**Who and why**
- A school robotics club needs a competition robot that drives in any direction on four steered wheels, picks inflated cubes off the floor and shoots them.
- Two a year: one to compete, one to practise with.
- Students assemble and repair it with hand tools.

**Size and mass**
- Frame perimeter no more than 3,050 mm.
- At the start of a match, unpowered, everything lies inside the frame's outline and below 650 mm.
- Never reaches more than 600 mm beyond the frame.
- No more than 40 kg with battery, without bumpers.

**Driving**
- 4 m/s on carpet.
- A wheel turns to a heading 90° away within 0.2 s, with no limit on the number of turns.

**Cubes**
- One at a time: 240 mm across, 71 g.
- Taken from the floor while driving.
- Leaves at 10 m/s or more.
- Shoots forwards and backwards, at any elevation from 30° to upright.
- From pick-up to a rearward shot within 1.5 s.

**Power and safety**
- Runs on the club's 12 V, 18 Ah batteries: 181 x 167 x 76 mm, 5.9 kg.
- One 120 A main breaker, worked by hand.
- The drivers' stop button or a lost radio link ends all driving. Raised parts may then sink, but not fall.

**Use and service**
- Three-minute matches indoors, with dust and carpet fibres.
- Rammed at up to 4 m/s by robots of its own weight. Bumpers are made separately.
- Battery changed within a minute.
- A wheel's motor changed between matches, without taking the frame apart.

**Cost**
- Middle of the range. Money may go into the drive; the rest should be simple to replace.

# The design

**What the brief loads**

I design for 35 kg, which is 343 N, or 86 N a wheel. With a tread grip of 1.1, assumed, the floor can push with 378 N. The cube weighs almost nothing, so whatever lifts it mainly lifts itself. For a ramming I take the brief's limit of 40 kg and assume that the bumper crushes 50 mm: 40 kg x (4 m/s)² / 2 / 0.05 m = 6.4 kN on average.

**Catching and shooting with one head**

1. *One swinging arm carries one head that both takes in and shoots.* A fixed intake with a conveyor and a separate shooter would need a channel 240 mm wide through the frame, where battery and electronics must lie, and an aiming axis as well. A claw on a lift could place a cube, but not shoot it.

2. *The pivot is 212 mm high and 232.5 mm ahead of the frame's centre; the front roller is 603 mm out.* Folded back, the arm ends 4 mm inside the frame's rear. Swung forward, it reaches 509 mm beyond the frame. It travels from 24° above level at the rear to 3° below level in front.

3. *Two rows of soft wheels grip the cube's sides.* Wheels of 101.6 mm on axes 266.7 mm apart leave 165 mm, so they squeeze the cube by 75 mm. A 2:1 belt gives 5,676 / 2 = 2,838 rpm, or 15 m/s at the rim. Direct drive would give 30 m/s, three times the need, at half the torque.

4. *A cross roller pulls the cube in from above.* Its 57 mm wheels at 2,750 rpm run at 8.2 m/s, faster than the robot drives.

5. *The head is two clear polycarbonate plates, 6.35 mm thick, 101.6 mm apart on hexagon standoffs.* They flex in a collision, and the cube stays in view. One standoff stands between each row's two wheel shafts. With its flats toward them the gap is 125 / 2 - 50.8 - 6.35 = 5.35 mm. I estimate that the wheels swell by 4.1 mm at speed, so that gap must be tested.

6. *The shooter motors sit 286 mm from the pivot, not at the rear shafts, 392 mm out.* For two motors of 0.43 kg that saves 0.9 N m.

**Swinging the arm**

7. *75:1 in two steps.* I estimate 6.3 kg with its centre 0.36 m out: 22 N m when level. A 25:1 gearbox at the pivot would give 0.75 x 25 x 0.85 = 16 N m, too little. A further 3:1 by chain gives 48 N m rated and 96 N m at peak.

8. *Two chains, one beside each arm tube.* At peak each pulls 96 / 0.0485 / 2 = 0.99 kN, against 1.08 kN allowable. One chain would carry twice that. A turnbuckle in each sets equal tension.

9. *A fixed steel axle, with the arm turning round it on bronze bushes.* A splined aluminium tube joins both arm tubes and both sprockets, so neither side can twist far ahead of the other.

10. *Stops instead of a brake.* Two forked plates land on the countershaft at the rear, with the arm at 24°; at 23° the roller would end 0.03 mm outside the frame. Two rubber buffers take the arm in front, with the head 37 mm above the carpet. When disabled, the motor controller shorts the motor's phases, which slows the sinking.

**Four wheels that steer without end**

11. *Both motors of a module stand still on its top plate.* A motor on the steered part would twist its cable and limit the turns. The price is that steering also turns the drive train, which the controller must offset.

12. *Drive ratio: 49/14 x 18/28 x 45/15 = 6.75.* That gives 841 rpm and 4.5 m/s unloaded. Rated torque is 0.75 x 6.75 x 0.9 = 4.6 N m a wheel, or 359 N for four: about the robot's weight, near the limit of grip.

13. *Steering ratio: 48/15 x 60/15 = 12.8.* Rated torque is 8.6 N m. Scrubbing the tread needs about 86 x 1.1 x 0.0095 m = 0.9 N m. A belt round the large base pulley makes the last step.

14. *The wheel's top stands inside the base pulley.* The wheel is 101.6 mm high and the well's roof is at 103 mm, which lets the frame tubes' underside lie at 99 mm.

15. *Hardened steel for pinions and the double gear, hard-anodised 7075 for the large 48-tooth gears.* The bevel pinion's shaft has a needle bearing below and a ball bearing above. I estimate 1.1 kN on each at peak, still to be tested; the ball bearing's static rating is 1.66 kN.

**A frame that survives ramming**

16. *Four 6061 tubes, 25.4 x 50.8 x 3.2 mm, bolted between the modules' plates.* A welded frame would have to be cut to replace a bent side. Between its innermost bolts a side tube spans 381 mm; if the force spreads evenly over that: 6,400 x 381 / 8 / 3,464 mm³ = 88 MPa. A bumper that stiffens evenly doubles this at its peak, to 176 MPa, against a yield strength of 240 MPa. Sleeves inside the tubes stop the bolts nearest the open ends from crushing them.

17. *Two drilled rails carry the arm; a 3 mm pan carries the electrics.* The rails' holes are 12.7 mm apart, so brackets can be moved.

**Power and cables**

18. *The battery lies low, between the left rail and the side tube,* in a folded tray with a strap. At 120 A a match takes 120 x 3 / 60 = 6 Ah of its 18, though at such a current it yields well under 18.

19. *Twelve motor controllers on 40 A branches, linked by one CAN chain.* The head's three leads pass through an eye under the pivot sleeve and hang in a loop down to the pan.

**Bought parts**

Motors, gearbox, bearings, bevel pairs, belts, chains, soft wheels, tread, aluminium steering and motor pulleys, and electrics other than the encoder boards.

**Making two a year**

- Module plates, forks, large sprockets: milled from plate, with the gear centres cut from one zero.
- Base pulleys and wheel hubs: turned and milled.
- Gears: hobbed, steel ones hardened. This work goes out.
- Brackets, clamps, pan: laser-cut flat, with critical holes finished afterwards.
- Frame tubes, rails: sawn, and drilled in jigs. Shooter and roller shafts, countershaft: hexagon bar, faced and tapped.
- Head plates: milled dry, because coolant can crack polycarbonate.
- Spacers and pulleys on the shooter and roller shafts, encoder housings: printed in PETG, standing on a flat face.

**Assembly**

1. Build each wheel with tread, bevel gear and bearings.
2. Fit the main bearing and base pulley in the lower plate, then the pinion shaft, one clamp, bevel pinion and gear fork. Step the wheel in, and close with the second clamp, plain fork and axle.
3. Add the gears, shafts and belt; close with the top plate and its motors.
4. Slide the tubes between the modules, bolt up, and rivet on the pan.
5. Fit the electrics, rails, brackets and arm drive.
6. Build arm and head, screw the axle between its brackets, and close and tension the chains.
7. Run the leads, strap in the battery, zero the encoders.

**Check against the brief**

- Perimeter: met, 2,743 mm of 3,050.
- Start height: met, 562 mm of 650 on the rear stop.
- Inside the outline at the start: met, by 4 mm. An unpowered arm sinks onto its stop at 24°. The roller then reaches 603 x cos 24° + 11.5 x sin 24° + 28.6 = 584.1 mm back from the pivot, and the frame 232.5 + 355.6 = 588.1 mm.
- Reach: met, 509 mm of 600.
- Mass: 35 kg estimated; to be weighed.
- 4 m/s: 4.5 m/s unloaded; to be tested.
- Steering: endless turning met, as no cable runs to the steered part. 90° takes 0.03 s at full speed, plus acceleration; to be tested.
- Cube from the floor, and 10 m/s: to be tested.
- Shooting angles: met, from 24° at the rear over the top to level in front, where 30° is asked.
- 1.5 s from pick-up to shot: to be tested. At half its unloaded speed of 454° a second the arm swings 147° in 0.65 s, plus the time to speed up and stop.
- Battery and 120 A breaker: met. The tray leaves 183 x 170 mm for the battery's 181 x 167, and one breaker with a hand trip feeds the hub.
- Three-minute match: 6 Ah of 18 at a steady 120 A; to be tested.
- Ramming: 88 MPa in a side tube on average and 176 at the peak, if the bumper crushes 50 mm; to be tested, also for the arm and head.
- Hand tools: missed for the parts that need a press, such as the double gear's ring and the battery tray's studs. I order those two pressed together by their makers, spares too; bearings and bushes must be pressed in with a screw clamp or a draw screw, still to be tried.
- Stop: missed with the breaker open. All motor controllers stop driving. I estimate sinking at 70° a second at most; to be tested, also with the breaker open. The controller then has no sure supply for shorting the phases, and a raised arm could fall on someone: before release, a relay must be added that shorts them instead once the voltage is too low for the controller. A plain one could stay open on what the spinning motors feed back. Still to be worked out: the voltage at which it closes, how it is kept from shorting a controller that still drives, and the current that its contacts must bear. The model doesn't yet have this relay.
- Battery and motor changes: a key reaches the motor screws from below, and the pinion comes off by its set screw. Times to be tested.
- Cost: not costed; the parts list must be priced before release.

Weak spots still open: the chains have only a tenth in hand and must share evenly, so the arm motor's current must be limited below its 80 A peak, or a stronger chain drawn; the gears run open and greased, so fibres must be cleaned out, and the model still lacks covers to keep them off; the battery alone shifts the centre of mass about 37 mm to the left, so the whole robot's must be worked out, and ballast added on the right, within the 40 kg, if it tips too easily: the electrics are too light to make up for it.

design.py (build123d, millimetres) builds the pieces and their assembly, and ends with product, the parts list, where each made piece names the folder of its shop programs. Its other words: bodies: what moves as one, the first standing still; joins: how the copies of a body hold; joints: a tree, each at 0 in the pose drawn; stops: copies that meet at the end of a range; couples: gears, screws, belts and cables; rolls: how it runs on the floor; cables: drawn only; order: each copy with the way it comes from, and how far; show: about six seconds of the product at work; along: threaded on before the wire is fixed; yearly: how many are made in a year; spec: the ratings, loads, sizes and flows of such a product; drives: what moves each axis; tools: tool points with their payload. Part 1 of 4:

FILE: design.py
import functools
import math

from build123d import *


# beside polycarbonate and PETG, which it cracks: there they are bought with a nylon patch, or have a lock nut.
# Bolts through an arm tube, which has no sleeves, are set to 1.5 N m
PITCH = {3: 0.5, 4: 0.7, 5: 0.8, 6: 1.0, 8: 1.25}
CLEAR = {3: 3.4, 4: 4.5, 5: 5.5, 6: 6.6}
CAP_HEAD = {3: (5.5, 3, 2.5), 4: (7, 4, 3), 5: (8.5, 5, 4)}  # ISO 4762: across, high, key
BUTTON_HEAD = {3: (5.7, 1.65, 2), 4: (7.6, 2.2, 2.5), 5: (9.5, 2.75, 3), 6: (10.5, 3.3, 4)}  # ISO 7380
SUNK_HEAD_D = 11.2  # ISO 10642 M5
RIVET_D, RIVET_HOLE, RIVET_HEAD, RIVET_RIM, RIVET_CROWN, RIVET_BULB, RIVET_MANDREL = 4.8, 5.1, 10.1, 0.7, 2, 7, 2.95
WASHER_D, WASHER_T = 18, 1.6  # ISO 7093 M6
FORK_WASHER = (15, 5.3, 1)  # ISO 7093 M5: outside, bore, thickness
SET_SCREW_L, PINION_SCREW_L = 5, 3  # ISO 4026 M4
PIN_D, PIN_L, PIN_WALL, PIN_SLOT = 2.5, 12, 0.5, 0.3  # ISO 8752
EDGE = 0.3  # lead-in on shafts and bores
DRILL_POINT = 140
HEX, SMALL_HEX = 12.7, 9.525  # 1/2 and 3/8 inch hexagon bar
HEX_PLAY, BOUGHT_HEX_PLAY, PRINT_PLAY = 0.06, 0.12, 0.25
END_THREAD = 14  # depth of the tapped ends of shafts and standoffs

# Bearings: bore, outside, width, flange diameter, flange thickness
MAIN_BEARING = (76.2, 88.9, 6.35, 0, 0)  # KA030XP0
COLUMN_BEARING = (15, 24, 5, 0, 0)  # 6802
SHAFT_BEARING = (6, 13, 5, 0, 0)  # 686
PINION_BEARING = (8, 24, 8, 0, 0)  # 628
WHEEL_BEARING = (10, 22, 6, 25, 1.5)  # F6900
HEX_BEARING = (HEX, 28.575, 7.95, 31.1, 1.6)  # FR8 with a hexagon bore
HEX_RING_D = 19
PRESS, MAIN_PRESS = 0.012, 0.04  # the seats are bored so much under the rings
JOURNAL_PRESS = 0.005  # a k5 journal stands so much over its ring
COLUMN_BORE, SHAFT_BORE, PINION_BORE, WHEEL_BORE, HEX_BORE = (size[1] - PRESS for size in (COLUMN_BEARING, SHAFT_BEARING, PINION_BEARING, WHEEL_BEARING, HEX_BEARING))
MAIN_BORE = MAIN_BEARING[1] - MAIN_PRESS
NEEDLE_BEARING_BORE, NEEDLE_BEARING_OD, NEEDLE_BEARING_L, NEEDLE_BEARING_NEEDLE, NEEDLE_BEARING_N, NEEDLE_BEARING_WALL = 12, 16, 10, 1.5, 22, 0.5  # HK1210
CUP_BORE, CUP_SINK, RACE_L = NEEDLE_BEARING_OD - 0.025, 0.2, 12.5  # an R6 seat, and the needles' inner ring

# Motors: CIM face, four threads on a 2 inch circle, 8 mm keyed shaft
MOTOR_D, MOTOR_L, MOTOR_BCD, MOTOR_THREAD = 60, 58, 50.8, 9
MOTOR_PILOT_D, MOTOR_PILOT_H, PILOT_BORE = 19.05, 3.5, 19.1
MOTOR_SHAFT_D, MOTOR_SHAFT_L, KEY_W, KEY_TOP = 8, 35, 2, 4.8
MOTOR_COLLAR = (11, 4.5)  # the shaft's shoulder: across, and from the face
MOTOR_HOLES = [(i * MOTOR_BCD / 2, j * MOTOR_BCD / 2) for i, j in ((1, 0), (-1, 0), (0, 1), (0, -1))]
LEAD_D = 8  # three 12 AWG phases and five Hall cores in a sleeve
LEAD_BOSS, LEAD_R = (18, 10, 9), 35  # where the lead leaves the can
MOTOR_RPM, MOTOR_RATED, MOTOR_PEAK = 5676, 0.75, 1.5  # N m at 40 A and at 80 A

# Frame
FRAME_L, FRAME_W, FRAME_Z = 711.2, 660.4, 99
TUBE_W, TUBE_H, TUBE_WALL = 25.4, 50.8, 3.2
TUBE_SETBACK = 107.95  # from the frame's corner
SIDE_TUBE_L, END_TUBE_L = FRAME_L - 2 * TUBE_SETBACK, FRAME_W - 2 * TUBE_SETBACK
FRAME_TOP = FRAME_Z + TUBE_H
GRID = 12.7
TUBE_SCREWS = (9 * GRID, 11 * GRID, 13 * GRID)  # from the corner
RAIL, RAIL_WALL, RAIL_Y, RAIL_HOLES = 25.4, 1.6, 120, 55
RAIL_Z = FRAME_TOP + RAIL / 2
RAIL_BOLT_X, SLEEVE_HOLE = FRAME_L / 2 - GRID, 8.1  # the crush sleeves drop in through the top wall, which centres them
PAN_T, PAN_INSET, PAN_CUT = 3, 6.35, (76, 189)
PAN_Z = FRAME_Z - PAN_T
PAN_RIVET_INSET = 15
SIDE_RIVETS, END_RIVETS = (-150, -75, 0, 75, 150), (-100, 0, 100)
PAN_SPARE_X, PAN_SPARE_Y = -324, (66, 91.4, 116.8)


def polar(r, angle, about=(0, 0)):
    return about[0] + r * math.cos(math.radians(angle)), about[1] + r * math.sin(math.radians(angle))


def heading(a, b):
    return math.degrees(math.atan2(b[1] - a[1], b[0] - a[0]))


def meeting(a, ra, b, rb, side):
    """The point ra from a and rb from b, left (1) or right (-1) of the line from a to b."""
    d = math.dist(a, b)
    return polar(ra, heading(a, b) + side * math.degrees(math.acos((ra * ra + d * d - rb * rb) / (2 * ra * d))), a)


def belt_radius(teeth):
    return teeth * BELT_PITCH / (2 * math.pi)


def chain_radius(teeth):
    return CHAIN_PITCH / 2 / math.sin(math.pi / teeth)


def centres(n1, n2, teeth, radius, pitch):
    """Centre distance at which a belt or chain of so many pitches is taut."""
    c = teeth * pitch / 2
    for _ in range(40):
        a = math.asin((radius(n1) - radius(n2)) / c)
        c = (teeth - n1 * (0.5 + a / math.pi) - n2 * (0.5 - a / math.pi)) * pitch / (2 * math.cos(a))
    return c


# HTD 5M belts and ANSI 25H chain
BELT_PITCH, BELT_LAND, BELT_BACK = 5, 0.57, 1.17
BELT_TOOTH = ((1.5, 0), (1.25, 1.15), (0.5, 1.9))  # half a tooth: along the belt, depth
GROOVE_R, GROOVE_DEPTH, GROOVE_TIP_R = 1.65, 2.15, 0.5
CHAIN_PITCH, CHAIN_ROLLER, CHAIN_PLATE_H, CHAIN_PIN = 6.35, 3.3, 5.8, 2.3
CHAIN_WIDTHS = (3.2, 5.2, 7.3, 8.9)  # between the inner plates, over them, over the outer plates, over the pins
SEAT_R, TOOTH_RISE, TOOTH_T = 1.72, 1.7, 2.8

# Swerve module. Its x axis runs from the steering axis inward along the frame's diagonal.
AXIS_INSET = 66.675
CORNERS = {"rear right": (-1, -1, -72), "front right": (1, -1, 0), "front left": (1, 1, 108), "rear left": (-1, 1, 180)}  # the signs of x and y, and the wheel's heading


def from_corner(p, q):
    """Module coordinates of the point p along one frame edge and q along the other."""
    return (p + q - 2 * AXIS_INSET) / math.sqrt(2), (q - p) / math.sqrt(2)


def both_sides(p, q):
    return [from_corner(p, q), from_corner(q, p)]


TAB_L, CORNER_R, TAB_R = 171.5, 9.5, 3
LOWER_T, LOWER_RIM_T, LOWER_RIM_W, LOWER_LIP_D = 8, 5, 17, 85
LOWER_Z = FRAME_Z - LOWER_T
LOWER_BAY = (150, 47.4, 22)  # the round bay under each motor
BOSS_R, RETAINER_R, RETAINERS = 11, 48.2, 5
TOP_T, DECK_T, SCALLOP_T, TOP_BORE, TOP_SINK = 8, 4, 2, (9.5, 4), 0.2
DECK_R, CRESCENT_R, CRESCENT_W, CRESCENT_ARC, RING_R, HUB_R, RIB, POCKET_R = 31, 49.5, 9, 172, 41, 14.5, 3.5, 2.2
CORNER_WINDOW = ((22, 4.5), (62, 4.5), (27, 22.5), (19.5, 15))
SIDE_WINDOW = ((2, 5), (41, 30), (10, 49), (2, 47))
MOTOR_WINDOW = ((19, 47.5), (40, 34.5), (41, 41), (22, 60))
KITE_WINDOW = ((7, 0), (44, -25), (71, 0), (44, 25))
REAR_WINDOW = ((61, 20), (77, 9.5), (83, 11), (83, 35), (72, 35))
REAR_DECK = ((58, 19), (76, 7), (100, 7), (100, 70), (64, 70), (70, 35))
SCALLOPS, SCALLOP_HALF, SCALLOP_DEPTH = (10 * GRID, 12 * GRID), 9.5, 10.5  # between the tube's screws, from the edge and from within
TAPER_SCALLOP = ((37, -8), (109, -8), (106, 6.5))  # it runs out toward the corner
DRIVE_MOTOR, STEER_MOTOR = both_sides(158, 55.5)
MOTOR_Z = FRAME_TOP + DECK_T
POST_D, SLEEVE_D, POST_BORE = 9.5, 8, 5.3
POSTS, LOCATING_POSTS = [from_corner(GRID, GRID), (79, 0)], [(12, 58.5), (12, -58.5)]
POST_SEAT = (9.55, 1)  # the locating posts stand in a recess of each plate, and keep the gear shafts upright
TUBE_BOLTS = [at for p in TUBE_SCREWS for at in both_sides(p, GRID)]

# Module gearing: 49/14 x 18/28 x 45/15 = 6.75 to the wheel, 48/15 x 60/15 = 12.8 to steer
GEAR_M, GEAR_W, GEAR_Z, SHIFT, BACKLASH = 1.25, 8, 137, 0.3, 0.1
DRIVE_PINION_N, STEER_PINION_N, SHAFT_GEAR_N, UPPER_N, LOWER_N, SPUR_N = 14, 15, 48, 49, 28, 18
BASE_N, STEER_PULLEY_N, STEER_BELT_N, STEER_BELT_W = 60, 15, 68, 15
BEVEL_M, BEVEL_N, BEVEL_PINION_N, BEVEL_FACE = 1.5, 45, 15, 10
IDLER = meeting((0, 0), GEAR_M * (UPPER_N + SHAFT_GEAR_N) / 2, DRIVE_MOTOR, GEAR_M * (DRIVE_PINION_N + SHAFT_GEAR_N) / 2, 1)
STEER_C = centres(BASE_N, STEER_PULLEY_N, STEER_BELT_N, belt_radius, BELT_PITCH)
STEER_SHAFT = meeting((0, 0), STEER_C, STEER_MOTOR, GEAR_M * (STEER_PINION_N + SHAFT_GEAR_N) / 2, -1)
SPUR_SHIFT = 0.2
PINION_Y = GEAR_M * ((LOWER_N + SPUR_N) / 2 + SPUR_SHIFT)
PINION_W, PINION_HUB, PINION_COLLAR_D, KEY_PLAY = 9, (15, 7.5), 13, 0.02  # a motor's pinion stops on the shaft's shoulder, and has a key and a set screw
GEAR_HUB_D, GEAR_HUB_H = 20, 8
LOWER_GEAR_Z, LOWER_GEAR_W, SPUR_W, NECK_D, GEAR_BORE = 113.5, 13, 12, 31, 21
RING_SEAT, RING_PRESS = 29, 0.03  # the large gear is a ring of its own, so that the hob can run out of the small one
DOUBLE_H = GEAR_Z + GEAR_W - LOWER_GEAR_Z
SHAFT_Z, SHAFT_COLLAR, CLIP_GROOVE, CLIP_T = FRAME_Z - SHAFT_BEARING[2], (8, 0.5), (7, 0.95), 0.9
STEER_PULLEY_Z = 101.5
STEER_BELT_Z = 110.5

# Base pulley, centre column and encoder
SHOULDER_D, TEETH_Z, BASE_H, DISH_D, DISH_Z = 80.5, 10.5, 28, 85, 21
CHANNEL_W, WELL_L, WELL_H, WELL_R = 40, 48, 12, 5.5
SIDESTEP, SIDESTEP_H = 4, 3.5  # a recess beside the channel lets the wheel's rim step round the bevel pinion
COLUMN_FOOT_D, COLUMN_SEAT, COLUMN_NECK_D, COLUMN_NECK_Z, COLUMN_TOP, COLUMN_HOLE = 18, 1.5, 10, 154.5, 162.4, 11.5
COLUMN_Z = LOWER_Z + DISH_Z - COLUMN_SEAT
MAGNET_D, MAGNET_H = 6, 3
CLAMP_T, CLAMP_NOTCH, CLAMP_PIN_R = 4, 14, 2
ENCODER_R, ENCODER_EAR_R, ENCODER_POST_D, ENCODER_POST_H, ENCODER_CAP_T = 18.7, 4, 6.5, 8.5, 2
HOUSING_D, HOUSING_FLANGE, HOUSING_FLOOR, HOUSING_SLOT, HOUSING_SEAM, HOUSING_SEAM_Z = 29, 1.2, 5.1, 8, 0.5, 4.5
BOARD_D, BOARD_T, BOARD_SCREW_Y, BOARD_HOLE = 25, 1.0, 9.3, 2.4  # thin, as the angle chip reads the magnet through it
TIP_RECESS = (23, 1)  # in the top plate, for the tips of the board's screws
ENCODER_POSTS = [polar(ENCODER_R, a) for a in range(0, 360, 90)]
ENCODER_Z = FRAME_TOP + TOP_T

# Wheel and forks
WHEEL_D, WHEEL_W, RIM_D, RIM_BORE = 101.6, 38.1, 92, 84
AXLE_Z = WHEEL_D / 2
WEB, WHEEL_BOSS_D, WHEEL_BOSS_W = (2, 8), 28, 36
WHEEL_WINDOW = (21, 4.5, 32.5, 7)  # inner centre and radius, outer centre and radius
BEVEL_BCD, SPOKES = 38, 6
TREAD_ROWS, TREAD_LANES, TREAD_BASE_R, TREAD_SEAT_R, TREAD_SCREW_Y = 45, 9, 48.3, 48, 11
TREAD_SEAM, SEAM_GAP = 120, 0.8  # where the strip's ends meet
TREAD_STATIONS = [TREAD_SEAM + a for a in (-120, -10, 10, 120)]  # a pair of screws at each end of the strip, and two pairs between
FORK_Y, FORK_T, FORK_NOSE_R, FORK_HALF, FORK_BAR = 24, 12, 8.5, 32, 12
FORK_TOP = LOWER_Z - CLAMP_T - AXLE_Z
FORK_SCREW_X, FORK_SCREW_Y, FORK_THREAD, FORK_GAP = 18, 28.5, 10.5, 13.8
FORK_BOSS = (13.5, FORK_Y - WHEEL_BOSS_W / 2 - WHEEL_BEARING[4])  # it bears on the wheel bearing's inner ring
FORK_PINS, PIN_DEPTH = [(i * 23, 26.8) for i in (1, -1)], 4.5  # they locate the gear fork, which sets the bevel mesh
FORK_SCREWS = [(i * FORK_SCREW_X, j * FORK_SCREW_Y) for j in (1, -1) for i in (1, -1)]
AXLE_D, AXLE_HEAD, AXLE_THREAD = 10, (16, 7, 5), 13  # ISO 7379
BEVEL_TOE_Z, SHAFT_FLAT = 74.5, 3.3

# Arm drive
PIVOT, ARM_ANGLE, ARM_RANGE = (232.5, 212), 25, (-1, 158.2)  # on the rear stop the roller is 4 inside the frame
BIG_N, SMALL_N, CHAIN_N, GEARBOX_RATIO = 48, 16, 114, 25
CHAIN_C = centres(BIG_N, SMALL_N, CHAIN_N, chain_radius, CHAIN_PITCH)
# A turnbuckle in each chain's lower strand takes up its slack, and stays between the sprockets through the arm's range
TURNBUCKLE_LINK, TURNBUCKLE_N, TURNBUCKLE_BARREL, TURNBUCKLE_NUT, TURNBUCKLE_EYE = 74, 9, (7, 28), 2.2, 5  # its first link, the links that it stands for; across flats and length
COUNTER_DROP = 12.5
COUNTER = (PIVOT[0] - math.sqrt(CHAIN_C**2 - COUNTER_DROP**2), PIVOT[1] - COUNTER_DROP)
BRACKET_T = 6
BRACKET_Y = RAIL_Y - RAIL / 2 - BRACKET_T  # inner face
PIVOT_BRACKET_R, PIVOT_BRACKET_ENDS = 19, ((92, 165), (300, 181))
PIVOT_RIVETS = (9 * GRID, 14 * GRID, 20 * GRID, 23 * GRID)
PIVOT_SPARE_HOLES = ((202, 204), (292.1, 179))
PIVOT_WINDOWS = (((110, 168, 1.5), (135, 168, 3), (175, 191, 4), (166, 196, 4)),
                 ((144, 168, 1.5), (172, 168, 2), (202, 191, 4), (196, 197, 4)),
                 ((181, 168, 2), (246, 168, 3), (230, 207, 5)),
                 ((261, 167, 4), (296, 167, 5), (245, 211, 5), (238, 199, 5)))
GEAR_BRACKET_R, GEAR_BRACKET_ENDS = 33, ((-89, 166), (80, 166))
GEAR_RIVETS = (-6 * GRID, -3 * GRID, GRID, 5 * GRID)
GEAR_SPARE_HOLE = (13, 205)
GEAR_WINDOWS = (((-9, 171, 3), (34, 171, 3), (15, 197, 5), (-3, 201, 3), (0, 184, 6)),
                ((38, 171, 2), (64, 171, 2), (25, 197, 3)),
                ((-41, 220, 1.5), (-10, 220, 1.5), (-25.5, 228, 12)),
                ((-78, 171, 3), (-50, 171, 3), (-52, 203, 3)))
GEARBOX, GEARBOX_STAGES, GEARBOX_SOCKET, GEARBOX_PILOT_H = 44.5, (14, 12.7, 12.7, 17, 6.6), 22, 4
GEARBOX_L = sum(GEARBOX_STAGES)
GEARBOX_SCREWS = [polar(MOTOR_BCD / 2, a) for a in range(45, 360, 90)]
FLANGE_SCREWS, GEARBOX_FLUTE_R, GEARBOX_PAD, ARM_MOTOR_TURN = GEARBOX_SCREWS[::2], 4.5, (10, 1, 10), 45  # the motor's screws lie in two of the corners' flutes
COUNTER_Y = (-BRACKET_Y - BRACKET_T - GEARBOX_SOCKET, BRACKET_Y - HEX_BEARING[4] + HEX_BEARING[2] - 0.2)
SMALL_HUB_D, SMALL_HUB_H = 24, 9
SPLINE_LOBES, LOBE_AT, LOBE_R, VALLEY_AT, VALLEY_R, SPLINE_PLAY = 6, 12.95, 4.5, 16.5, 2, 0.1  # MAXSpline size
SPLINE_L, SPLINE_BORE = 196, 25
BUSH, BUSH_CHAMFER, BUSH_PRESS = (20, 26, 15, 32, 3), 0.6, 0.04  # ISO 2795 flanged bush, r7 outside
CIRCLIP_GROOVE, CIRCLIP_T, CIRCLIP_B, CIRCLIP_LUG, CIRCLIP_GAP, CIRCLIP_HOLE, ARM_PLAY = (33, 1.6), 1.5, 3.9, 5.6, 5, 2.5, 0.3  # DIN 471, 35 x 1.5
DEAD_AXLE_D = 19.94
ARM_SLEEVE_D, SPROCKET_GAP = 41.3, 4
EYE_N, EYE_SLOT, EYE_WALL, EYE_W = -28.5, (LEAD_D + 0.4, 3 * LEAD_D + 5), 3, 8  # under the sleeve: the head's leads are tied to it
BIG_T, BIG_STEP_D, BIG_HOLE_R = 4.2, 88, (25.4, 40)
SENSOR, SENSOR_LIP_D, SENSOR_ROTOR, SENSOR_EAR_R, SENSOR_THREAD = (52, 12), 37, (42, 7, 3.4), 5, 8  # the arm's absolute encoder; its rotor: across, wide, from the bracket
BUFFER_D, BUFFER_H, BUFFER_PLATE, BUFFER_STUD_L = 25, 30, 2, 18  # the arm's front stop

# Arm and head: s along the arm from the pivot, n square to it
ARM_Y, ARM_ENDS = 57.15, (-31.75, 292.1)
ARM_IN, ARM_OUT = ARM_Y - TUBE_W / 2, ARM_Y + TUBE_W / 2
CHAIN_Y, SPROCKET_OUT = ARM_OUT + SPROCKET_GAP + TOOTH_T / 2, ARM_OUT + SPROCKET_GAP + BIG_T
ROOT_HOLES = [(s * 2 * GRID, n * GRID) for s in (-1, 1) for n in (-1, 0, 1)] + [(3 * GRID, 0)]
STOP_S, STOP_T, STOP_SPARE_N = 231, 3, -85
STOP_CROTCH, STOP_TOE, STOP_FLARE_N = (-117.9, 9), (34, -138, 9), -92  # the toes end where they clear the countershaft
STOP_RIVETS = [(STOP_S + i * GRID, -j * GRID) for i in (-1, 0, 1) for j in (0, 1)]
PLATE_T, STANDOFF_L = 6.35, 101.6
LOWER_N_FACE = TUBE_H / 2
UPPER_N_FACE = LOWER_N_FACE + PLATE_T + STANDOFF_L
HEAD_S, HEAD_Y, THROAT_S, THROAT_Y, HEAD_R, THROAT_R = (212, 545), 173, 290, 109.5, 76.2, 25.4
ROW_Y, REAR_S = 133.35, 392
ROW_PULLEY_N, LARGE_PULLEY_N, MOTOR_PULLEY_N, ROW_BELT_N, MOTOR_BELT_N, ROLLER_BELT_N, HEAD_BELT_W = 24, 36, 18, 74, 70, 89, 9
FRONT_S = REAR_S + centres(ROW_PULLEY_N, ROW_PULLEY_N, ROW_BELT_N, belt_radius, BELT_PITCH)
HEAD_MOTOR_Y = 127
HEAD_MOTOR_S = REAR_S - math.sqrt(centres(LARGE_PULLEY_N, MOTOR_PULLEY_N, MOTOR_BELT_N, belt_radius, BELT_PITCH) ** 2 - (ROW_Y - HEAD_MOTOR_Y) ** 2)
MOTOR_SPACER_T = 3
HEAD_MOTOR_N = LOWER_N_FACE + PLATE_T + MOTOR_SPACER_T
TUBE_STANDOFFS = (233, 252, 271)
FREE_STANDOFFS = ((252, 108), ((REAR_S + FRONT_S) / 2, ROW_Y))  # the second stands midway between a row's wheels, which swell at speed, and turns its flats to them
STANDOFF_CORNERS, STANDOFF_CHAMFER = 13.75, 0.6  # 1/2 inch rounded hexagon
KEEPER_R, KEEPER_ANGLE = 25.4, 20  # spare holes beside the upper bearings
BIG_WHEEL = (101.6, 46.5, 21.5, 12, 4)  # outside, rim's inner radius, hub's radius, spokes, their width
SMALL_WHEEL = (57.15, 24.5, 12, 6, 4)
GREEN_W, GREEN_N = 25.4, (54.4, 105.2)
SPACER_D, ROW_SPACER_D = 18, 42
PULLEY_W, PULLEY_FLANGE, PULLEY_TEETH_W, MOTOR_PULLEY_H, MOTOR_PULLEY_SET_Z = 12.7, 1.0, 9.6, 24, 18
PULLEY_TOP = LOWER_N_FACE - HEX_BEARING[4]
SHAFT_TOP = UPPER_N_FACE + HEX_BEARING[2]
NIP = 0.2  # a shaft ends short of its stack, so that the end screws clamp it
SIDE_Y = 82.55
ROLLER_AT, ROLLER_MOTOR_N, ROLLER_RATIO = (603, -11.5), -66, 4
ROLLER_MOTOR_AT = (ROLLER_AT[0] - math.sqrt(centres(ROW_PULLEY_N, ROW_PULLEY_N, ROLLER_BELT_N, belt_radius, BELT_PITCH) ** 2 - (ROLLER_AT[1] - ROLLER_MOTOR_N) ** 2), ROLLER_MOTOR_N)
SIDE_TAIL, SIDE_KNEE, SIDE_NOSE, SIDE_DIP, SIDE_HUMP_R = (139, 13.5, 23), (412, -80, 26), (602, -16, 27), (411, -9, 40), 21
SIDE_SCREW, SIDE_BOLTS = (251, -3.5), ((282, -17), SIDE_TAIL[:2])  # a screw in the tube's outer wall; the two bolts through it
P_CLIP_W, P_CLIP_T, P_CLIP_LINER, P_CLIP_RIM, P_CLIP_BEND, P_CLIP_REACH, P_CLIP_END = 12, 0.8, 1.5, 1.2, 1.5, 12.5, 18.5  # on the tail bolt, for a shooter's lead
P_CLIP_AXIS, P_CLIP_LEGS = LEAD_D / 2 + P_CLIP_LINER + P_CLIP_T, 2 * P_CLIP_T + 0.2
CROSS_BARS = ((274.5, -47), (364, -65), (512, -47))
ROLLER_FACE_BORE, ROLLER_FACE_R, ROLLER_FACE_ANGLE = 22, 18, 40
ROLLER_GEAR, ROLLER_CAN = (43, 22), (35, 33)
ROLLER_GAP = 12.7
ROLLER_OUT = SIDE_Y + HEX_BEARING[2] + PULLEY_W
ROLLER_END = ROLLER_OUT + 3 * GREEN_W + 2 * ROLLER_GAP

# Electrics, which stand on the pan: length, width, height, the spread of their screws; and x, y, angle
FOOT_T, SOCKET, SOCKET_H = 5, 4, 12
WIRE_Z, SIGNAL_Z, MAIN_Z, BUS_Z = 105, 120, 129, 138  # the levels at which the cables cross one another
BATTERY, BATTERY_AT, BATTERY_R, BATTERY_PLAY = (181, 167, 76), (-32, 219, 0), 3, 1  # it lies between the left rail and the side tube, and lifts out upward
LUG, LUG_INSET, LUG_Z, LUG_ROOM = (12, 14, 3), 12, 59, (26, 28, 60)
CRADLE_T, CRADLE_R, CRADLE_FLOOR, CRADLE_WALL, CRADLE_FLARE, CRADLE_TABS, CRADLE_LIP = 2, 2, (176, 162), 35, (12, 30), (22, 78), (90, 25)  # the flare: length and angle
CRADLE_STUD_AT, STUD_L = (70, 55), 12
STRAP_W, STRAP_T, SLOT_W, SLOT_PLAY = 38, 1.5, 3.5, 4  # strap and cable tie pass through slots in the pan
TIE_X, TIE_W, TIE_T, TIE_HEAD, LEAD_PITCH = 266, 4.8, 1.3, (7.9, 5.6, 8), LEAD_D + 0.3
PLUG, PLUG_MATED, PLUG_POLES, PLUG_R, PLUG_SCREWS, PLUG_AT = (48, 15.9, 36.6), 81, 16, 2, (13, 32.1), (88, 180.5, -90)  # SB50
HUB, HUB_AT, HUB_SLOTS, HUB_INLETS, HUB_END_Y = (226, 111, 40, 206, 90), (20, 0, 0), range(-95, 58, 19), (75, 97), 40
CONTROLLER, CONTROLLER_AT, CONTROLLER_PORTS = (143, 146, 33, 129, 132), (-215, 0, 0), ((45, 60), (45, 45), (-20, 60))  # in its lid: lamp, arm encoder, CAN
NETWORK_Y, HUB_BUS_Y = -50, -25
DRIVER, DRIVER_PORT, DRIVER_BUS = (70, 35, 25, 58, 0), 52, 8
CORNER_DRIVER = (133, 38)  # in the module's coordinates
MIDDLE_DRIVERS = [(-5, -88, 0), (212, -HUB_END_Y, 90), (212, HUB_END_Y, 90), (168, 0, 90)]  # arm, right shooter, left shooter, roller
BREAKER, BREAKER_AT, BREAKER_POLES, BREAKER_BUTTON, BREAKER_HOOD = (73, 48, 44, 58, -32), (129, 280, 0), 24, (12, 6), 14  # at the left edge, with its button up
RADIO, RADIO_AT, RADIO_PORT_Y = (134, 73, 30, 110, 0), (0, -262, 0), 15
GYRO, GYRO_AT = (45, 45, 14, 33, 33), (-17, 92, 0)
LAMP, LAMP_X, LAMP_LENS, LAMP_PORT_Y = (70, 25, 40, 4 * GRID, 0), 8 * GRID, (24, 26), 7  # on the left rail, above the frame


# ---------------------------------------------------------------- outlines and tools that the pieces share


def around(circles):
    """The face that a taut band encloses, led anticlockwise round circles (x, y, r); it passes inside those with r < 0."""
    runs = []
    for (x0, y0, r0), (x1, y1, r1) in zip(circles, [*circles[1:], circles[0]]):
        normal = heading((x0, y0), (x1, y1)) - math.degrees(math.acos((r0 - r1) / math.dist((x0, y0), (x1, y1))))
        runs.append((polar(r0, normal, (x0, y0)), polar(r1, normal, (x1, y1)), normal))
    edges = []
    for (x, y, r), (_, arrive, before), (leave, end, after) in zip(circles, [runs[-1], *runs], runs):
        if math.dist(arrive, leave) > 1e-6:
            turn = (after - before) % 360 if r > 0 else -((before - after) % 360)
            edges.append(Edge.make_three_point_arc(arrive, polar(r, before + turn / 2, (x, y)), leave))
        edges.append(Edge.make_line(leave, end))
    return Face(Wire(edges))


def rounded(corners, radius=0):
    """A polygon through corners (x, y) or (x, y, r), each rounded with its own radius or the common one."""
    if sum(a[0] * b[1] - b[0] * a[1] for a, b in zip(corners, [*corners[1:], corners[0]])) < 0:
        corners = corners[::-1]
    circles = []
    for a, b, c in zip([corners[-1], *corners], corners, [*corners[1:], corners[0]]):
        turn = (heading(b, c) - heading(a, b) + 180) % 360 - 180
        r = math.copysign(b[2] if len(b) > 2 else radius, turn)
        circles.append((*polar(r / math.cos(math.radians(turn / 2)), heading(a, b) + turn / 2 + 90, b), r))
    return around(circles)


def flipped(points):
    return [(p[0], -p[1], *p[2:]) for p in points]


def eased(sketch, r):
    """The sketch's faces with their corners rounded for a cutter of radius r."""
    return [Face(face.outer_wire().offset_2d(-r).offset_2d(r)) for face in sketch.faces()]


def toothed(count, tooth):
    """A face of count teeth; tooth lists the points (radius, angle) of one pitch, as a run of three-point arcs."""
    points = [polar(r, a + 360 * k / count) for k in range(count) for r, a in tooth]
    points.append(points[0])
    return Face(Wire([Edge.make_three_point_arc(*points[i:i + 3]) for i in range(0, len(points) - 1, 2)]))


def flank(module, teeth, shift, backlash, r):
    """Half the angle that a 20 degree involute tooth covers at radius r."""
    pitch_r, alpha = module * teeth / 2, math.radians(20)
    roll = math.acos(min(pitch_r * math.cos(alpha) / r, 1))
    half = (module * (math.pi / 2 + 2 * shift * math.tan(alpha)) - backlash) / (2 * pitch_r)
    return math.degrees(half + math.tan(alpha) - alpha - math.tan(roll) + roll)


def tip_diameter(teeth, shift=0):
    return GEAR_M * (teeth + 2 + 2 * shift)


def spur(teeth, shift=0):
    tip = tip_diameter(teeth, shift) / 2
    root = tip - 2.25 * GEAR_M
    form = max(root + 0.4 * GEAR_M, GEAR_M * teeth / 2 * math.cos(math.radians(20)))
    side = [(r, flank(GEAR_M, teeth, shift, BACKLASH, r)) for r in (form, (form + tip) / 2, tip)]
    return toothed(teeth, [*[(r, -a) for r, a in side], (tip, 0), *side[::-1], (root, 180 / teeth)])


def grooved(teeth):
    """An HTD 5M pulley, with a groove on the x axis."""
    outside = belt_radius(teeth) - BELT_LAND
    seat = (outside - GROOVE_DEPTH + GROOVE_R, 0)
    tip = meeting((0, 0), outside - GROOVE_TIP_R, seat, GROOVE_R + GROOVE_TIP_R, 1)
    start, end = heading(tip, seat) % 360, heading((0, 0), tip) + 360
    side = [(math.hypot(*p), heading((0, 0), p)) for p in (polar(GROOVE_TIP_R, a, tip) for a in (start, (start + end) / 2, end))]
    return toothed(teeth, [*[(r, -a) for r, a in side[::-1]], (outside - GROOVE_DEPTH, 0), *side, (outside, 180 / teeth)])


def sprocket(teeth):
    """An ANSI 25 sprocket, with a roller's seat on the x axis."""
    r = chain_radius(teeth)
    neighbour, reach = polar(r, 360 / teeth), CHAIN_PITCH - SEAT_R
    start, end = heading(neighbour, (r, 0)), heading(neighbour, meeting((0, 0), r + TOOTH_RISE, neighbour, reach, -1))
    side = [(math.hypot(*p), heading((0, 0), p)) for p in (polar(reach, a, neighbour) for a in (start, (start + end) / 2, end))]
    return toothed(teeth, [*[(q, -a) for q, a in side[::-1]], (r - SEAT_R, 0), *side, (r + TOOTH_RISE, 180 / teeth)])


def spline(play=0):
    step = 360 / SPLINE_LOBES
    return around([c for k in range(SPLINE_LOBES) for c in ((*polar(LOBE_AT, k * step), LOBE_R + play), (*polar(VALLEY_AT, (k + 0.5) * step), play - VALLEY_R))])


def hexagon(across):
    return rounded([polar(across / math.sqrt(3), a) for a in range(0, 360, 60)])


def skin(steps, way=1, edge=EDGE):
    """Points (r, z) along steps (diameter, length) from z = 0 up, with the standing corners chamfered. way: 1 outside, -1 in a bore."""
    points, z = [], 0
    for k, (d, length) in enumerate(steps):
        below, above = (way * (d - steps[i][0]) if 0 <= i < len(steps) else math.inf for i in (k - 1, k + 1))
        points += [(d / 2 - way * edge, z), (d / 2, z + edge)] if below > 3 * edge > 0 and length > 2 * edge else [(d / 2, z)]
        z += length
        points += [(d / 2, z - edge), (d / 2 - way * edge, z)] if above > 3 * edge > 0 and length > 2 * edge else [(d / 2, z)]
    return points


def section(steps, bore=None, edge=EDGE):
    """Half the section of a turned piece, in the XZ plane."""
    outside = skin(steps, 1, edge)
    inside = skin(bore, -1, edge) if bore else [(0, 0), (0, outside[-1][1])]
    return Plane.XZ * rounded(outside + inside[::-1])


def length_of(steps):
    return sum(length for _, length in steps)


@functools.cache
def blind_thread(d, depth):
    """What drill and tap take out of a blind hole that runs from z = 0 downward."""
    core, floor = (d - PITCH[d]) / 2, depth + 3 * PITCH[d]
    with BuildPart() as hole:
        revolve(Plane.XZ * rounded([(0, 0), (d / 2, 0), (d / 2, -depth), (core, -depth), (core, -floor), (0, -floor - core / math.tan(math.radians(DRILL_POINT / 2)))]), Axis.Z)
    return hole.part


def holes(points, d):
    return [Pos(*p[:2]) * Face(Wire.make_circle(d / 2)) for p in points]


def spot(point, z, angle=0):
    return Pos(*point[:2], z) * Rot(0, 0, angle)


def at(z, shape):
    """Faces lifted to the height z."""
    return Sketch([Pos(0, 0, z) * f for s in (shape if isinstance(shape, list) else [shape]) for f in s.faces()])


def prisms(z, shape, depth):
    """The faces as solids, from the height z upward."""
    return [Solid.extrude(face, (0, 0, depth)) for face in at(z, shape).faces()]


def mouths(piece, z, *diameters):
    """The rims of the round faces of these diameters at the height z."""
    return [e for e in piece.edges().filter_by(GeomType.CIRCLE) if abs(e.arc_center.Z - z) < 1e-6 and any(abs(2 * e.radius - d) < 1e-6 for d in diameters)]


def turned(steps, bore=None, edge=EDGE):
    with BuildPart() as piece:
        revolve(section(steps, bore, edge), Axis.Z)
    return piece.part


# ---------------------------------------------------------------- standard parts


def cap_screw(d, length):
    across, high, key = CAP_HEAD[d]
    with BuildPart() as screw:
        revolve(Pos(0, 0, -length) * section([(d, length), (across, high)], edge=0.1 * d), Axis.Z)
        extrude(at(high, hexagon(key)), -0.55 * high, mode=Mode.SUBTRACT)
    return screw.part


def button_screw(d, length):
    across, high, key = BUTTON_HEAD[d]
    with BuildPart() as screw:
        with BuildSketch(Plane.XZ):
            with BuildLine():
                Polyline((0.2 * across, high), (0, high), (0, -length), (0.38 * d, -length), (d / 2, 0.12 * d - length), (d / 2, 0), (across / 2, 0), (across / 2, 0.15 * high))
                RadiusArc((across / 2, 0.15 * high), (0.2 * across, high), -0.55 * across)
            make_face()
        revolve(axis=Axis.Z)
        extrude(at(high, hexagon(key)), -0.6 * high, mode=Mode.SUBTRACT)
    return screw.part


def make_column_screw():
    with BuildPart() as screw:
        revolve(Plane.XZ * rounded([(0, 0), (SUNK_HEAD_D / 2, 0), (2.5, 2.5 - SUNK_HEAD_D / 2), (2.5, -15.4), (1.9, -16), (0, -16)]), Axis.Z)
        extrude(hexagon(3), -2, mode=Mode.SUBTRACT)
    return screw.part


def socket_set_screw(length):
    with BuildPart() as screw:
        revolve(Pos(0, 0, -length) * section([(4, length)], edge=0.45), Axis.Z)
        extrude(hexagon(2), -0.4 * length, mode=Mode.SUBTRACT)
    return screw.part


def make_board_screw():
    with BuildPart() as screw:
        revolve(Pos(0, 0, -6.5) * section([(2.2, 6.5), (4.2, 1.8)], edge=0.4), Axis.Z)
        with Locations((0, 0, 1.8)):
            Box(2, 0.5, 1.6, mode=Mode.SUBTRACT)
            Box(0.5, 2, 1.6, mode=Mode.SUBTRACT)
    return screw.part


def make_axle():
    across, high, key = AXLE_HEAD
    shoulder = 2 * FORK_Y + FORK_T
    with BuildPart() as axle:
        revolve(Pos(0, 0, -shoulder - AXLE_THREAD) * section([(8, AXLE_THREAD), (AXLE_D - 0.02, shoulder), (across, high)], edge=0.5), Axis.Z)
        extrude(at(high, hexagon(key)), -4, mode=Mode.SUBTRACT)
    return axle.part


def make_lock_nut():
    with BuildPart() as nut:
        extrude(hexagon(8), 4.7)
        revolve(section([(7.5, 6.2)], edge=0.5), Axis.Z)
        Cylinder(2.5, 20, mode=Mode.SUBTRACT)
    return nut.part


def rivet_body(grip):
    """A dome-head blind rivet as set."""
    bore, back = RIVET_MANDREL / 2, -grip
    with BuildPart() as body:
        with BuildSketch(Plane.XZ):
            with BuildLine():
                Polyline((RIVET_HEAD / 2, RIVET_RIM), (RIVET_HEAD / 2, 0), (RIVET_D / 2, 0), (RIVET_D / 2, back))
                Spline((RIVET_D / 2, back), (RIVET_BULB / 2, back - 0.4 * RIVET_D), (0.54 * RIVET_D, back - RIVET_D), tangents=((1, 0), (-0.2, -1)))  # swollen by the mandrel
                Polyline((0.54 * RIVET_D, back - RIVET_D), (bore, back - RIVET_D), (bore, RIVET_CROWN))
                ThreePointArc((bore, RIVET_CROWN), (0.32 * RIVET_HEAD, RIVET_RIM + 0.72 * (RIVET_CROWN - RIVET_RIM)), (RIVET_HEAD / 2, RIVET_RIM))
            make_face()
        revolve(axis=Axis.Z)
    return body.part


def rivet_mandrel(grip):
    top, tail = 0.3 * RIVET_CROWN, -grip - RIVET_D
    with BuildPart() as mandrel:
        with Locations((0, 0, (top + tail) / 2)):
            Cylinder(RIVET_MANDREL / 2, top - tail)  # broken off inside the head
        with Locations((0, 0, tail - 0.2 * RIVET_D)):
            Cylinder(0.46 * RIVET_D, 0.4 * RIVET_D)
        fillet(mandrel.edges().group_by(Axis.Z)[0], 0.25 * RIVET_D)
    return mandrel.part


def make_pivot_bush():
    bore, outside, length, flange_d, flange_t = BUSH
    with BuildPart() as bush:
        with Locations((0, 0, flange_t - length)):
            Cylinder((outside + BUSH_PRESS) / 2, length, align=(Align.CENTER, Align.CENTER, Align.MIN))
        Cylinder(flange_d / 2, flange_t, align=(Align.CENTER, Align.CENTER, Align.MIN))
        Cylinder(bore / 2, 3 * length, mode=Mode.SUBTRACT)
        rims = bush.edges().filter_by(GeomType.CIRCLE).group_by(Axis.Z)
        chamfer(rims[0] + rims[-1], BUSH_CHAMFER)
    return bush.part


def make_circlip():
    """Sprung into its groove, with its gap toward -y."""
    inner = CIRCLIP_GROOVE[0] / 2
    with BuildPart() as ring:
        with BuildSketch() as flat:
            with Locations((0, 0.2 * CIRCLIP_B)):
                Circle(inner + 0.8 * CIRCLIP_B)  # off centre: the ring thins toward its lugs
            with Locations((0, -0.6 * inner)):
                Rectangle(3 * CIRCLIP_GAP, inner, align=(Align.CENTER, Align.MAX))
            Circle(inner + CIRCLIP_LUG, mode=Mode.INTERSECT)
            Circle(inner, mode=Mode.SUBTRACT)
            Rectangle(CIRCLIP_GAP, 2 * inner, align=(Align.CENTER, Align.MAX), mode=Mode.SUBTRACT)
            fillet(flat.vertices(), 0.15 * CIRCLIP_B)
            down = math.sqrt((inner + CIRCLIP_LUG - CIRCLIP_HOLE) ** 2 - CIRCLIP_GAP**2)
            add(holes([(CIRCLIP_GAP, -down), (-CIRCLIP_GAP, -down)], CIRCLIP_HOLE), mode=Mode.SUBTRACT)
        extrude(amount=CIRCLIP_T)
    return ring.part


def make_stud():
    """Its head is pressed flush into the sheet, on z = 0."""
    with BuildPart() as stud:
        revolve(Plane.XZ * rounded([(0, 0), (2.5, 0), (2.5, STUD_L - 0.6), (1.9, STUD_L), (0, STUD_L)]), Axis.Z)
    return stud.part


def make_e_clip():
    with BuildPart() as clip:
        with BuildSketch():
            Circle(7)
            Circle(CLIP_GROOVE[0] / 2, mode=Mode.SUBTRACT)
            add(rounded([(0, -2.9), (3, -2.9), (8, -4.5), (8, 4.5), (3, 2.9), (0, 2.9)]), mode=Mode.SUBTRACT)
        extrude(amount=CLIP_T)
    return clip.part


def race_diameter(size):
    return HEX_RING_D if size is HEX_BEARING else size[0] + 0.325 * (size[1] - size[0])


def inner_ring(size):
    bore, _, width, _, _ = size
    with BuildPart() as ring:
        revolve(section([(race_diameter(size), width)], [(bore, width)], 0.2), Axis.Z)
        if size is HEX_BEARING:
            extrude(hexagon(HEX + HEX_PLAY), width, mode=Mode.SUBTRACT)
    return ring.part


def outer_ring(size):
    """With its shields, which stand back from the faces; a flange lies at the top."""
    bore, outside, width, flange_d, flange_t = size
    lip = outside - 0.3 * (outside - bore)
    with BuildPart() as ring:
        revolve(section([(outside, width - flange_t), (flange_d, flange_t)] if flange_d else [(outside, width)], [(lip, 0.3), (race_diameter(size) + 0.1, width - 0.6), (lip, 0.3)], 0.2), Axis.Z)
    return ring.part


def make_needle_bearing_cup():
    with BuildPart() as cup:
        Cylinder(NEEDLE_BEARING_OD / 2, NEEDLE_BEARING_L)
        fillet(cup.edges().filter_by(GeomType.CIRCLE), 0.8 * NEEDLE_BEARING_WALL)  # drawn and rolled over
        Cylinder(NEEDLE_BEARING_OD / 2 - NEEDLE_BEARING_WALL, NEEDLE_BEARING_L - 2 * NEEDLE_BEARING_WALL, mode=Mode.SUBTRACT)
        Cylinder(NEEDLE_BEARING_BORE / 2 + 0.2 * NEEDLE_BEARING_NEEDLE, NEEDLE_BEARING_L, mode=Mode.SUBTRACT)  # the lips keep the cage in
    return Pos(0, 0, NEEDLE_BEARING_L / 2) * cup.part


def make_needle_bearing_needles():
    middle, room = (NEEDLE_BEARING_BORE + NEEDLE_BEARING_NEEDLE) / 2, NEEDLE_BEARING_L - 2 * NEEDLE_BEARING_WALL
    with BuildPart() as needles:
        Cylinder(middle + 0.25 * NEEDLE_BEARING_NEEDLE, room - 0.2)  # the cage
        Cylinder(middle - 0.2 * NEEDLE_BEARING_NEEDLE, room, mode=Mode.SUBTRACT)
        with PolarLocations(middle, NEEDLE_BEARING_N):
            Cylinder(NEEDLE_BEARING_NEEDLE / 2 - 0.01, room - 0.4 * NEEDLE_BEARING_NEEDLE - 0.6)
    return Pos(0, 0, NEEDLE_BEARING_L / 2) * needles.part


def make_spring_pin():
    with BuildPart() as pin:
        revolve(section([(PIN_D, PIN_L)], edge=PIN_WALL / 2), Axis.Z)
        Cylinder(PIN_D / 2 - PIN_WALL, 2 * PIN_L, mode=Mode.SUBTRACT)
        Box(PIN_SLOT, PIN_D, 2 * PIN_L, align=(Align.CENTER, Align.MAX, Align.CENTER), mode=Mode.SUBTRACT)
    return pin.part


def make_buffer_stud():
    """Its plate stands on z = 0, and its thread points down."""
    with BuildPart() as stud:
        revolve(Pos(0, 0, -BUFFER_STUD_L) * section([(6, BUFFER_STUD_L), (BUFFER_D - 2, BUFFER_PLATE)], edge=0), Axis.Z)
        chamfer(mouths(stud, -BUFFER_STUD_L, 6), 0.6)
    return stud.part


def make_buffer_rubber():
    with BuildPart() as rubber:
        revolve(Plane.XZ * rounded([(0, BUFFER_PLATE), (BUFFER_D / 2 - 1, BUFFER_PLATE), (BUFFER_D / 2 - 1, 0), (BUFFER_D / 2, 0), (BUFFER_D / 2, BUFFER_H, 1.5), (0, BUFFER_H)]), Axis.Z)
    return rubber.part


def make_p_clip_band():
    """Its lower leg lies on z = 0, the lead runs along y, and the screw lies toward +x."""
    r, bend, low, high = P_CLIP_AXIS - P_CLIP_T / 2, P_CLIP_BEND + P_CLIP_T / 2, P_CLIP_T / 2, P_CLIP_LEGS - P_CLIP_T / 2
    fall = math.degrees(math.asin((P_CLIP_AXIS - high - bend) / (r + bend)))
    knee = polar(r + bend, -fall)[0]
    with BuildPart() as band:
        with BuildLine(Plane.XZ) as path:
            Line((P_CLIP_END, low), (0, low))
            CenterArc((0, P_CLIP_AXIS), r, -90, -270 - fall)
            CenterArc((knee, high + bend), bend, 180 - fall, 90 + fall)
            Line((knee, high), (P_CLIP_END, high))
        with BuildSketch(Plane(origin=(P_CLIP_END, 0, low), x_dir=(0, 1, 0), z_dir=(-1, 0, 0))):
            Rectangle(P_CLIP_W, P_CLIP_T)
        sweep(path=path.line)
        extrude(at(0, holes([(P_CLIP_REACH, 0)], 5.3)), P_CLIP_LEGS, mode=Mode.SUBTRACT)
        fillet(band.edges().filter_by(Axis.Z).group_by(Axis.X)[-1], 0.4 * P_CLIP_W)
    return band.part


def make_p_clip_liner():
    with BuildPart() as liner:
        with BuildSketch(Plane.YZ) as channel:  # it grips the band's edges
            with Locations((0, P_CLIP_LINER / 2)):
                Rectangle(P_CLIP_W + 2 * P_CLIP_RIM, 2 * P_CLIP_T + P_CLIP_LINER)
            with Locations((0, P_CLIP_T / 2)):
                Rectangle(P_CLIP_W + 0.1, P_CLIP_T + 0.1, mode=Mode.SUBTRACT)
            Rectangle(P_CLIP_W - 4, 2 * P_CLIP_T, mode=Mode.SUBTRACT)
        extrude(amount=4.7)
        revolve(channel.sketch, Axis((0, 0, P_CLIP_AXIS), (0, 1, 0)), 281)
        split(bisect_by=Plane.XY)  # the screw presses its lips flat
    return liner.part


SENSOR_EAR = (PIVOT_SPARE_HOLES[0][0] - PIVOT[0], PIVOT_SPARE_HOLES[0][1] - PIVOT[1])


def make_arm_encoder_case():
    """Its back lies on the bracket at z = 0, and its socket faces -y."""
    (outside, thick), (rotor_d, rotor_w, rotor_z) = SENSOR, SENSOR_ROTOR
    with BuildPart() as case:
        extrude(around([(0, 0, outside / 2), (*SENSOR_EAR, SENSOR_EAR_R)]), thick)
        revolve(section([(SENSOR_LIP_D, rotor_z - 0.1), (rotor_d + 0.2, rotor_w + 0.2), (SENSOR_LIP_D, thick)], edge=0), Axis.Z, mode=Mode.SUBTRACT)
        extrude(at(0, holes([SENSOR_EAR], 5)), SENSOR_THREAD, mode=Mode.SUBTRACT)
        with Locations((0, -outside / 2, thick / 2)):
            Box(10, 2 * SOCKET, 6, mode=Mode.SUBTRACT)
    return case.part


def make_arm_encoder_rotor():
    with BuildPart() as rotor:
        revolve(section([SENSOR_ROTOR[:2]]), Axis.Z)
        extrude(spline(SPLINE_PLAY / 2), SENSOR_ROTOR[1], mode=Mode.SUBTRACT)
    return rotor.part


def make_motor_case():
    """The face lies on z = 0 and the shaft points down. Its lead leaves toward +x."""
    with BuildPart() as case:
        revolve(Pos(0, 0, -MOTOR_PILOT_H) * section([(MOTOR_PILOT_D, MOTOR_PILOT_H), (MOTOR_D, MOTOR_L)], edge=0.5), Axis.Z)
        with Locations((MOTOR_D / 2, 0, 0.5)):
            Box(*LEAD_BOSS, align=(Align.CENTER, Align.CENTER, Align.MIN))
        Cylinder(MOTOR_SHAFT_D / 2 + 0.05, 2 * (MOTOR_L - 8), mode=Mode.SUBTRACT)
        extrude(at(0, holes(MOTOR_HOLES, 5)), MOTOR_THREAD, mode=Mode.SUBTRACT)
    return case.part


def make_motor_rotor():
    with BuildPart() as rotor:
        revolve(Pos(0, 0, -MOTOR_SHAFT_L) * section([(MOTOR_SHAFT_D, MOTOR_SHAFT_L + MOTOR_L - 8.1)]), Axis.Z)
        extrude(at(-MOTOR_COLLAR[1], holes([(0, 0)], MOTOR_COLLAR[0])), MOTOR_COLLAR[1] - MOTOR_PILOT_H - 0.1)
        with Locations((0, 0, -MOTOR_SHAFT_L + 1)):
            Box(KEY_TOP, KEY_W, MOTOR_SHAFT_L - 8, align=(Align.MIN, Align.CENTER, Align.MIN))
    return rotor.part


class Loop:
    """The pitch line of a belt or chain round wheel 1 at the origin and wheel 2 on the x axis, counted in pitches, clockwise from the top of wheel 1.
    angle: where a groove of wheel 1 points; far_angle: where one of wheel 2 then points."""

    def __init__(self, n1, n2, count, angle=0, radius=belt_radius, pitch=BELT_PITCH):
        self.n1, self.n2, self.count, self.pitch, self.r1, self.r2 = n1, n2, count, pitch, radius(n1), radius(n2)
        self.c = centres(n1, n2, count, radius, pitch)
        self.top = 90 - math.degrees(math.asin((self.r1 - self.r2) / self.c))
        self.run, self.wrap = self.c * math.sin(math.radians(self.top)) / pitch, n2 * self.top / 180
        self.first = (self.top - angle) * n1 / 360 % 1
        self.far_angle = self.top - (self.first - self.run) * 360 / n2

    def point(self, k, out=0):
        k %= self.count
        if k < self.run:
            return polar(k * self.pitch, self.top - 90, polar(self.r1 + out, self.top))
        if k < self.run + self.wrap:
            return polar(self.r2 + out, self.top - (k - self.run) * 360 / self.n2, (self.c, 0))
        if k < 2 * self.run + self.wrap:
            return polar((k - self.run - self.wrap) * self.pitch, -self.top - 90, polar(self.r2 + out, -self.top, (self.c, 0)))
        return polar(self.r1 + out, -self.top - (k - 2 * self.run - self.wrap) * 360 / self.n1)


def belt(loop, width):
    tooth = [*[(-u, depth) for u, depth in BELT_TOOTH], *BELT_TOOTH[::-1]]
    inside = [loop.point(loop.first + k + u / BELT_PITCH, -BELT_LAND - depth + 0.05) for k in range(loop.count) for u, depth in tooth]
    back = around([(0, 0, loop.r1 + BELT_BACK), (loop.c, 0, loop.r2 + BELT_BACK)])
    with BuildPart() as piece:
        extrude(Face(back.outer_wire(), [Wire.make_polygon(inside)]), width / 2, dir=(0, 0, 1), both=True)
    return piece.part

def chain(loop):
    """It begins and ends with a master link, whose last pin takes an eye of the turnbuckle."""
    pins = [loop.point(loop.first + k) for k in range(TURNBUCKLE_LINK + TURNBUCKLE_N, TURNBUCKLE_LINK + loop.count + 1)]
    links = [around([(*a, CHAIN_PLATE_H / 2), (*b, CHAIN_PLATE_H / 2)]) for a, b in zip(pins, pins[1:])]
    gap, inner, outer, over = (w / 2 for w in CHAIN_WIDTHS)
    with BuildPart() as piece:
        add(prisms(-gap, holes(pins[1:-1], CHAIN_ROLLER), 2 * gap) + prisms(-inner, holes([pins[0], pins[-1]], CHAIN_PIN), 2 * inner)
            + prisms(gap, links[1::2], inner - gap) + prisms(-inner, links[1::2], inner - gap)
            + prisms(inner, links[::2], outer - inner) + prisms(-outer, links[::2], outer - inner)
            + prisms(outer, holes(pins, CHAIN_PIN), over - outer) + prisms(-over, holes(pins, CHAIN_PIN), over - outer), clean=False)
    return piece.part


def make_turnbuckle():
    """Along x: an eye bolt with a right-hand and one with a left-hand thread in a hexagon barrel, each with a lock nut; drawn as one"""
    half, (across, length) = TURNBUCKLE_N * CHAIN_PITCH / 2, TURNBUCKLE_BARREL
    with BuildPart() as turnbuckle:
        extrude(Plane.YZ * hexagon(across), length / 2, both=True)
        extrude(Plane.YZ * Face(Wire.make_circle(2)), half - CHAIN_PITCH + 1, both=True)
        for i in (1, -1):
            extrude(Pos(i * (length + TURNBUCKLE_NUT) / 2, 0, 0) * (Plane.YZ * Rot(0, 0, 30) * hexagon(across)), TURNBUCKLE_NUT / 2, both=True)
            extrude(around([(i * half, 0, CHAIN_PLATE_H / 2), (i * (half - CHAIN_PITCH + 1), 0, CHAIN_PLATE_H / 2)]), TURNBUCKLE_EYE / 2, both=True)
        extrude(at(0, holes([(half, 0), (-half, 0)], CHAIN_PIN + 0.05)), TURNBUCKLE_EYE, both=True, mode=Mode.SUBTRACT)
    return turnbuckle.part


def bevel_teeth(teeth, mate, shift):
    """Straight bevel teeth whose cone has its apex at the origin and opens toward +z, and the corners (r, z) of their root cone at heel and toe."""
    cone, distance = math.atan2(teeth, mate), BEVEL_M * math.hypot(teeth, mate) / 2
    virtual, toe = teeth / math.cos(cone), 1 - BEVEL_FACE / distance
    pitch_r = BEVEL_M * virtual / 2

    def heel(height):
        return distance * math.sin(cone) + height * math.cos(cone), distance * math.cos(cone) - height * math.sin(cone)

    side = []
    for height in (BEVEL_M * (shift + h) for h in (-1.7, -0.7, -0.2, 0.4, 1)):
        half = math.radians(flank(BEVEL_M, virtual, shift, 1.2 * BACKLASH, pitch_r + height))
        r, z = heel((pitch_r + height) * math.cos(half) - pitch_r)
        side.append(Vector(r, (pitch_r + height) * math.sin(half), z))
    outline = side + [Vector(p.X, -p.Y, p.Z) for p in side[::-1]]
    tooth = Solid.make_loft([Wire.make_polygon(outline), Wire.make_polygon([p * toe for p in outline])], ruled=True)
    root = heel(BEVEL_M * (shift - 1.3))
    return [Rot(0, 0, 360 * k / teeth) * tooth for k in range(teeth)], root, (root[0] * toe, root[1] * toe)


def make_bevel_gear():
    teeth, heel, toe = bevel_teeth(BEVEL_N, BEVEL_PINION_N, -SHIFT)
    back, face = PINION_Y - WEB[1], PINION_Y - WEB[1] - 8
    with BuildPart() as gear:
        revolve(Plane.XZ * rounded([(WHEEL_BOSS_D / 2 + 0.03, back), (heel[0] + 0.1, back), (heel[0] + 0.1, heel[1]), (toe[0] - 0.3, toe[1] - 0.1), (toe[0] - 2, face), (WHEEL_BOSS_D / 2 + 0.03, face)]), Axis.Z)
        add(teeth, clean=False)
        extrude(at(back, holes(BEVEL_SCREWS, 4)), -back, mode=Mode.SUBTRACT, clean=False)
    return gear.part


def make_bevel_pinion():
    teeth, heel, toe = bevel_teeth(BEVEL_PINION_N, BEVEL_N, SHIFT)
    low, high = BEVEL_TOE_Z - AXLE_Z, RACE_Z - AXLE_Z
    with BuildPart() as pinion:
        revolve(Plane.XZ * rounded([(0, low), (toe[0] - 0.4, low), (toe[0], toe[1]), (heel[0], heel[1] + 0.1), (heel[0] - 2, heel[1] + 1.5), (5, heel[1] + 1.5), (5, high), (0, high)]), Axis.Z)
        add(teeth, clean=False)
        with BuildSketch(Plane.XY.offset(low)):
            Circle(PINION_BEARING[0] / 2 + 0.01)
            with Locations((SHAFT_FLAT + 0.02, 0)):
                Rectangle(2, 8, align=(Align.MIN, Align.CENTER), mode=Mode.SUBTRACT)
        extrude(amount=FLAT_L - 1, mode=Mode.SUBTRACT, clean=False)
        extrude(at(low + FLAT_L - 1, holes([(0, 0)], PINION_BEARING[0] + 0.02)), high, mode=Mode.SUBTRACT, clean=False)
    return pinion.part


def make_tread():
    """Rough-top strip round the rim: lanes of knobs, every other one half a row on"""
    step, lane, top = 360 / TREAD_ROWS, WHEEL_W / TREAD_LANES, WHEEL_D / 2
    knobs = rounded([polar(r, step * (k + f)) for k in range(TREAD_ROWS) for r, f in ((top, -0.1), (top, 0.1), (TREAD_BASE_R, 0.5))])
    with BuildPart() as tread:
        add([solid for k in range(TREAD_LANES) for solid in prisms(k * lane - WHEEL_W / 2, Rot(0, 0, k % 2 * step / 2) * knobs, lane)], clean=False)
        Cylinder(RIM_D / 2, WHEEL_W, mode=Mode.SUBTRACT)
        with Locations(Rot(0, 0, TREAD_SEAM)):
            Box(WHEEL_D, SEAM_GAP, WHEEL_W, align=(Align.MIN, Align.CENTER, Align.CENTER), mode=Mode.SUBTRACT)
        with Locations(*TREAD_SCREWS):
            Cylinder(CLEAR[4] / 2, 8, mode=Mode.SUBTRACT)
            Cylinder(4.2, 5, align=(Align.CENTER, Align.CENTER, Align.MIN), mode=Mode.SUBTRACT)
    return tread.part


def compliant_wheel(size):
    outside, rim, hub, spokes, width = size
    with BuildSketch() as windows:
        Circle(rim)
        Circle(hub, mode=Mode.SUBTRACT)
        with PolarLocations(rim / 2, spokes):
            Rectangle(rim + 1, width, mode=Mode.SUBTRACT)
        fillet(windows.vertices(), 1.5)
    with BuildPart() as wheel:
        revolve(section([(outside, GREEN_W)], edge=0), Axis.Z)
        extrude(windows.sketch, GREEN_W, dir=(0, 0, 1), mode=Mode.SUBTRACT)
        extrude(hexagon(HEX), GREEN_W, mode=Mode.SUBTRACT)
    return wheel.part
